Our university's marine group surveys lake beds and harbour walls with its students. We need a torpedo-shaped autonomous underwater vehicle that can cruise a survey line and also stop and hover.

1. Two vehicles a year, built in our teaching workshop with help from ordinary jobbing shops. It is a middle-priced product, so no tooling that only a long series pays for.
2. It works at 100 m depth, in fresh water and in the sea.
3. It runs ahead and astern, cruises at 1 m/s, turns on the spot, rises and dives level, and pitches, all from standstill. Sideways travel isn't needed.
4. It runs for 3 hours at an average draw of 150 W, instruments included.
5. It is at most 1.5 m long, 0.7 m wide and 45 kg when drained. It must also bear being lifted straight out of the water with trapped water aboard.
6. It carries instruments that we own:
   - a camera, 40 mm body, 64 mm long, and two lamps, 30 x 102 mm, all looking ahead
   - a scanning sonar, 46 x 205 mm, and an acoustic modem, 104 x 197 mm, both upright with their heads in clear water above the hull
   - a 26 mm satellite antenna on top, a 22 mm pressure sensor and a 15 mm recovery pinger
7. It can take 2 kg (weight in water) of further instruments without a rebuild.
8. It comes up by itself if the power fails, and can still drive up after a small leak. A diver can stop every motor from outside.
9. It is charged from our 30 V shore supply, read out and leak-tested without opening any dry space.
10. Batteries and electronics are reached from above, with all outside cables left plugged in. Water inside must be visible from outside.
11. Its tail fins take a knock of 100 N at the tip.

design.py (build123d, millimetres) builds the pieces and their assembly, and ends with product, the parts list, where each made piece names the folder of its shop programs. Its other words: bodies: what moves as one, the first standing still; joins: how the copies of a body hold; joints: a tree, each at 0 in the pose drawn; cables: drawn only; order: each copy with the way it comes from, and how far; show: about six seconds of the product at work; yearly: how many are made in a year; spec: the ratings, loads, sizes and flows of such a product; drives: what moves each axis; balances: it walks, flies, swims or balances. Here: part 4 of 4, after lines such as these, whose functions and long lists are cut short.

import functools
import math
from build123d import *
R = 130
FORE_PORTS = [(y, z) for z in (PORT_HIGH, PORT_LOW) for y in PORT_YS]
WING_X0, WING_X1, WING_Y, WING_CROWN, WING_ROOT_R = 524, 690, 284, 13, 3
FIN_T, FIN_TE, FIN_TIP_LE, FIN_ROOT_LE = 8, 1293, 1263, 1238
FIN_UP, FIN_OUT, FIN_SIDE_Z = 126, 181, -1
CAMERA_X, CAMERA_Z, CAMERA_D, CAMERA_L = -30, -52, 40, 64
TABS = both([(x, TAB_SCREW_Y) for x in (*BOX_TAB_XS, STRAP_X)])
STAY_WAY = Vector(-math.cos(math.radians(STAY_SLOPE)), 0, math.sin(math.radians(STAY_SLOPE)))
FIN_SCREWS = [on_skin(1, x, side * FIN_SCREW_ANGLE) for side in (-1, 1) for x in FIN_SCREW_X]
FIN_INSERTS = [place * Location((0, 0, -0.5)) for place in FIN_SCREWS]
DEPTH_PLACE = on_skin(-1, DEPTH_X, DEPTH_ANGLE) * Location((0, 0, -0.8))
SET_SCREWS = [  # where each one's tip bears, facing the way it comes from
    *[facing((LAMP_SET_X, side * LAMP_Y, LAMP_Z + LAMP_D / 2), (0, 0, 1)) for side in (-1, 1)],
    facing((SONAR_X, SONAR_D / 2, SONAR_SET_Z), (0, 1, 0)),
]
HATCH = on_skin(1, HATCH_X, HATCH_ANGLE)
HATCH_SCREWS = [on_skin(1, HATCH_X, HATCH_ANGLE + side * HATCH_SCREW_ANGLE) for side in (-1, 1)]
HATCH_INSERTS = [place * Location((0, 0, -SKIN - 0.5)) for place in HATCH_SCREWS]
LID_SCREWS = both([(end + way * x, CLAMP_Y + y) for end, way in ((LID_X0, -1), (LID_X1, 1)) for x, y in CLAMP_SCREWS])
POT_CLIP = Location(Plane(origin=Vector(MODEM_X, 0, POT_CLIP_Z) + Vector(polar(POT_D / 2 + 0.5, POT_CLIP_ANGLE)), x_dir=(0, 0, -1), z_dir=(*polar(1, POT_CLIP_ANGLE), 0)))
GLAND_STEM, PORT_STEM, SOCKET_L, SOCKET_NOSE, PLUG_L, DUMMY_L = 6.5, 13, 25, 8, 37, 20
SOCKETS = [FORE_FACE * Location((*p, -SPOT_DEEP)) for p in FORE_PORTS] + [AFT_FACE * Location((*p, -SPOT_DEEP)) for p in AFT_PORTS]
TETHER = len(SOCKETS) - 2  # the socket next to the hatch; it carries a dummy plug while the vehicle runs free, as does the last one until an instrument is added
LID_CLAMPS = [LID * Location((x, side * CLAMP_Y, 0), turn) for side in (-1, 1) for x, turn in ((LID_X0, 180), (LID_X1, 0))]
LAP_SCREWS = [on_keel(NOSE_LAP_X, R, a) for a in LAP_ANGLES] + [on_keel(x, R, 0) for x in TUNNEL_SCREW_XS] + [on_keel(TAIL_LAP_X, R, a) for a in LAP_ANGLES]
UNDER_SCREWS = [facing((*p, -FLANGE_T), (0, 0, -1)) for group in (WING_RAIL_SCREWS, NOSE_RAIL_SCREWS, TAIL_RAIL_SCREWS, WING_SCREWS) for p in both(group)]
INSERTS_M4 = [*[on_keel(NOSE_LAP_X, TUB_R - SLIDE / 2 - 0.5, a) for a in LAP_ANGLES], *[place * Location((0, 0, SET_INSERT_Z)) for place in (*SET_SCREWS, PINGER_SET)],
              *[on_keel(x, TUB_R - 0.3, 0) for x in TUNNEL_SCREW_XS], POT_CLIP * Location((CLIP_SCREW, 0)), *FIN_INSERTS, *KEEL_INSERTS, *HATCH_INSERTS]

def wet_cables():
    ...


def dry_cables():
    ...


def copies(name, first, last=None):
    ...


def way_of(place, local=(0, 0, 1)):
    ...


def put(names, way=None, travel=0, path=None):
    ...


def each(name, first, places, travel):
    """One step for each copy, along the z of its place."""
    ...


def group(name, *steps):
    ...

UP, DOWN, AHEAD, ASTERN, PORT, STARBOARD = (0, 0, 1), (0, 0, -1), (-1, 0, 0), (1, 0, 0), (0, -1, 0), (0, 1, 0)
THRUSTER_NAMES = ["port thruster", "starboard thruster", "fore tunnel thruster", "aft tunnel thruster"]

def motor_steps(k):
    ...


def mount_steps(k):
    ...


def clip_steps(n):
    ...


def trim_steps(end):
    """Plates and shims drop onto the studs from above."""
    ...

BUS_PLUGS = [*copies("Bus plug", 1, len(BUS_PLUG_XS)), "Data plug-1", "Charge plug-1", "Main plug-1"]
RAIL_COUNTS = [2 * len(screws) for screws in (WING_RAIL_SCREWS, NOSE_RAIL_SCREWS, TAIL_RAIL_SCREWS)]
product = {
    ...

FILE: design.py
    # Battery bus: nine 6S packs, 22.2 V, 28.8 Ah. Each balances its own cells and reports them and its temperature through its plug, behind a fuse of its own.
    #   The bus gives 60 A, against 43 A with all four motors at their peak; its main plug isolates it, and two leads of 6 mm2 run from there to J1 of the control board.
    # Two thruster rails: 22.2 V, each 13 A rated and 20 A at the peak, through a relay of 35 A: K1 for the port and fore motors, K3 for the starboard and aft ones.
    #   Each motor driver has a fuse of 10 A (F3 to F6) and a pair of 1.5 mm2 from J2 to J5; it limits its three phases to the 10 A of the bulkhead socket
    #   and the motor's peak (6.5 A rated). The drivers sense speed from the back EMF; there are no brakes or encoders.
    # Hotel rail: 22.2 V, 3 A, through fuse F2 and relay K2: lamps (switched by Q3), modem, and through D5 the two converters.
    #   Closing the stop switch pulls K2 in for 10 s or more, and the controller then holds it through Q4. With the packs at 10 % it lets go, and the vehicle draws 0.2 mA.
    # 12 V, 2 A: computer, sonar, camera. 5 V, 1 A: controller, inertial unit, depth sensor, antenna, leak probes.
    # Added instruments: 22.2 V, 0.5 A of the hotel rail, through fuse F8 and J25 to two poles of the last aft socket; its other two are a serial line to the computer.
    # Stop: a magnet held to the port side of the tub opens the stop switch and drops K1, K2 and K3; the controller can drop all three, and reads the switch.
    # Leak: 30 mL wet a probe. The thrusters keep their power, and the controller drives the vehicle up on both tunnels.
    # Charging: two poles of the tether socket bring 30 V, 8 A through a red and a black lead of 1.5 mm2 to the bus's charge plug and its fuse of 10 A; the packs fill in 4 h.
    #   The other two poles are the network, and only they reach J17.
    # Shore rail: 30 V, 0.6 A, from the charger's input through a way fuse of 3 A and the charge plug's other two contacts to J24, and through F7 and D4 to the two converters.
    #   So the tether alone starts controller and computer, with the packs cut off or the stop switch open; it reaches no relay and no drive.
    #   The charger runs while the controller allows it through J23: a hot or faulty pack or a wet probe (Q2) ends it. The pinger has a cell of its own.
    "cables": wet_cables() + dry_cables(),
    "order": [
        put("Tub-1"),
        put(["Fore bulkhead-1", "Aft bulkhead-1"], UP, 130),
        put(copies("Tray boss", 1, len(TABS)), UP, 120),
        put("Tail ring-1", ASTERN, 20),
        put("Rim-1", UP, 20),
        put(copies("Bulkhead socket", 1, len(FORE_PORTS)), AHEAD, 200),
        put([*copies("Bulkhead socket", len(FORE_PORTS) + 1, len(SOCKETS)), "Relief valve-1"], ASTERN, 30),
        *[put(copies(name, first, first + 1), way, 200) for name in ("Anode", "Anode screw", "Trim stud") for first, way in ((1, AHEAD), (3, ASTERN))],
        *trim_steps(0), *trim_steps(1),
        *[put(copies(name, first, first + 1), way, 200) for name in ("Trim washer", "Trim nut") for first, way in ((1, AHEAD), (3, ASTERN))],
        *clip_steps(5), *clip_steps(6),
        put(copies("Leak probe", 1, 2), UP, 130),
        put("Leak strip-1", UP, 130),
        put("Stop switch-1", path=[[-30, 0, 0], [0, 0, 130]]),
        group("tray", put("Battery tray-1"), put("Tray liner-1", UP, 45), put("Battery bus-1", UP, 10), put(copies("Bus screw", 1, 2), DOWN, 45)),
        put("@tray", UP, 120),
        *[put(name, UP, 120) for name in (*copies("Long battery pack", 1, 6), *copies("Short battery pack", 1, 3))],
        group("strap", put("Battery strap-1"), put("Battery pad-3", DOWN, 10)),
        put("@strap", UP, 90),
        group("compass", put("Compass bracket-1"), put("Inertial unit-1", UP, 10), put(copies("Compass screw", 1, 2), DOWN, 30)),
        put("@compass", path=[[-10, 0, 0], [0, 0, 60]]),
        put(copies("Bracket screw", 1, 2), path=[[-45, 0, 0], [0, 0, 60]]),
        group("electronics", put("Box base-1"), put(copies("Battery pad", 1, 2), DOWN, 10), put(copies("Motor driver", 1, 4), UP, 110),
              put(copies("Lower standoff", 1, 6), UP, 110), put(copies("Board screw", 1, 6), DOWN, 10), put("Control board-1", UP, 70), put(copies("Board screw", 11, 12), UP, 70),
              put(copies("Upper standoff", 1, 4), UP, 70), put("Computer-1", UP, 30), put(copies("Board screw", 7, 10), UP, 30)),
        put("@electronics", UP, 90),
        put("Box cover-1", UP, 110),
        put(copies("Box screw", 1, len(TABS)), UP, 120),
        put(BUS_PLUGS, UP, 60),
        *[step for k in range(4) for step in motor_steps(k)],
        group("nose", put("Lower nose-1"), *each("Insert M4", 1, INSERTS_M4[:6], 30), put("Camera-1", AHEAD, 80), put(copies("Camera screw", 1, 2), path=[[20, 0, 0], [0, 0, 110]]), put(copies("Lamp", 1, 2), AHEAD, 110),
              put("Camera plug-1", path=[[12, 0, 0], [0, 0, 110]]), put("Depth sensor-1", way_of(DEPTH_PLACE), 20), put("Sonar-1", UP, 120), *each("Set screw", 1, SET_SCREWS, 30)),
        put("@nose", AHEAD, 30),
        *each("Skin screw", 1, LAP_SCREWS[:3], 20),
        group("fore tunnel", put("Fore tunnel-1"), *each("Insert M4", 8, INSERTS_M4[7:9], 12), *mount_steps(2)),
        put("@fore tunnel", UP, 140),
        put(copies("Skin screw", 4, 5), DOWN, 20),
        group("lower fin", put("Lower fin-1"), put(copies("Insert M4", 17, 18), UP, 30)),
        group("pinger", put("Pinger cradle-1"), put("Insert M4-7", ASTERN, 10), put("Pinger-1", PORT, 60), put("Set screw-4", ASTERN, 12), put(copies("Stay", 1, 2), list(STAY_WAY), 20)),
        group("tail", put("Lower tail-1"), put("Insert M4-10", path=[way_of(POT_CLIP, (0, 0, 10)), [0, 0, 120]]), *each("Insert M4", 11, FIN_INSERTS, 20), *each("Insert M4", 19, HATCH_INSERTS, 20),
              put("@lower fin", DOWN, 40), put(copies("Keel screw", 1, 2), UP, 90), put("Port fin-1", PORT, 40), put("Starboard fin-1", STARBOARD, 40), *each("Fin screw", 1, FIN_SCREWS, 40),
              put("@pinger", path=[list(STAY_WAY * -12), [0, 0, 80]]), *mount_steps(3), *clip_steps(7),
              put(["Modem body-1", "Modem transducer-1"], UP, 120), put(copies("Modem screw", 1, 3), DOWN, 120)),
        put("@tail", ASTERN, 90),
        *each("Skin screw", 6, LAP_SCREWS[5:], 20),
        *[put(copies("Cable plug", first, first + 3), path=[[-SOCKET_NOSE - 2, 0, 0], [0, 0, 100]]) for first in (5, 1)],
        put("Dummy plug-2", path=[[SOCKET_NOSE + 2, 0, 0], [0, 0, 100]]),
        put([*copies("Cable plug", len(FORE_PORTS) + 1, TETHER), "Dummy plug-1"], path=[[SOCKET_NOSE + 2, 0, 0], [0, 0, 100]]),
        put(["Port wing-1", "Starboard wing-1"], UP, 180),
        put(copies("Rail screw", 1, RAIL_COUNTS[0]), DOWN, 140),
        put("Gasket-1", UP, 200),
        group("lid", put("Lid shell-1"), put("Lid end-1", AHEAD, 15), put("Lid end-2", ASTERN, 15)),
        put("@lid", UP, 190),
        put(copies("Lid clamp", 1, len(LID_CLAMPS)), UP, 130),
        *[put(copies(name, 1, len(LID_SCREWS)), UP, 130) for name in ("Lid washer", "Lid screw")],
        group("nose hood", put("Nose cover-1"), put("Fore cover-1", ASTERN, 10), put("Port nose rail-1", PORT, 15), put("Starboard nose rail-1", STARBOARD, 15),
              put("Nose foam-1", DOWN, 130), put("Fore foam-1", DOWN, 130), put("Fore collar-1", UP, 45)),
        put("@nose hood", UP, 180),
        group("tail hood", put("Tail cover-1"), put("Port tail rail-1", PORT, 15), put("Starboard tail rail-1", STARBOARD, 15), put("Top fin-1", UP, 90), put("Aft foam-1", DOWN, 130),
              put("Aft collar-1", UP, 70), put("Antenna-1", UP, 20)),
        put("@tail hood", UP, 180),
        put(copies("Rail screw", RAIL_COUNTS[0] + 1, sum(RAIL_COUNTS)), DOWN, 140),
        put("Service hatch-1", way_of(HATCH), 60),
        *each("Hatch screw", 1, HATCH_SCREWS, 40),
        *[step for k in range(2) for step in (group(THRUSTER_NAMES[k], put(f"Duct-{k + 1}"), *mount_steps(k)), put(f"@{THRUSTER_NAMES[k]}", DOWN, 30))],
        put(copies("Rail screw", sum(RAIL_COUNTS) + 1, len(UNDER_SCREWS)), DOWN, 100),
        *[step for n in range(1, 5) for step in clip_steps(n)],
    ],
    "show": [
        {"move": {"fore tunnel thruster": -1080, "aft tunnel thruster": 1080}, "seconds": 1.5, "steady": True},
        {"light": True, "seconds": 0.3},
        {"move": {"port thruster": 1440, "starboard thruster": -1440}, "seconds": 2, "steady": True},
        {"move": {"port thruster": 2160, "starboard thruster": -720}, "seconds": 1, "steady": True},
        {"move": {"port thruster": 2880, "starboard thruster": -1440, "fore tunnel thruster": 0, "aft tunnel thruster": 720}, "seconds": 1.5, "steady": True},
    ],
    "spec": {"grams": 37000, "volts": 22.2, "watts": 150, "run_hours": 3, "ip": 68, "loads": [
        {"on": "Port wing-1", "newtons": 515, "way": list(UP), "at": [(WING_X0 + WING_X1) / 2, -WING_Y, R]},  # it is lifted out by its wings, its ends still full of water
        {"on": "Port fin-1", "newtons": 100, "way": list(DOWN), "at": [FIN_TIP_LE + 15, 5 - FIN_OUT, R + FIN_SIDE_Z + FIN_T / 2]},
        {"on": "Lower fin-1", "newtons": 100, "way": list(STARBOARD), "at": [FIN_TIP_LE + 15, -FIN_T / 2, R + 5 - FIN_UP]},
        {"on": "Top fin-1", "newtons": 100, "way": list(STARBOARD), "at": [FIN_TIP_LE + 15, -FIN_T / 2, R - 5 + FIN_UP]},
        {"on": "Camera-1", "newtons": 150, "way": list(DOWN), "at": [CAMERA_X + 5, 0, R + CAMERA_Z + CAMERA_D / 2]},  # a bump in handling
        *[{"in": name, "bar": 10} for name in ("Tub-1", "Lid shell-1")],  # from outside
        *[{"joint": name, "newton_metres": 0.45} for name in THRUSTER_NAMES]]},
}
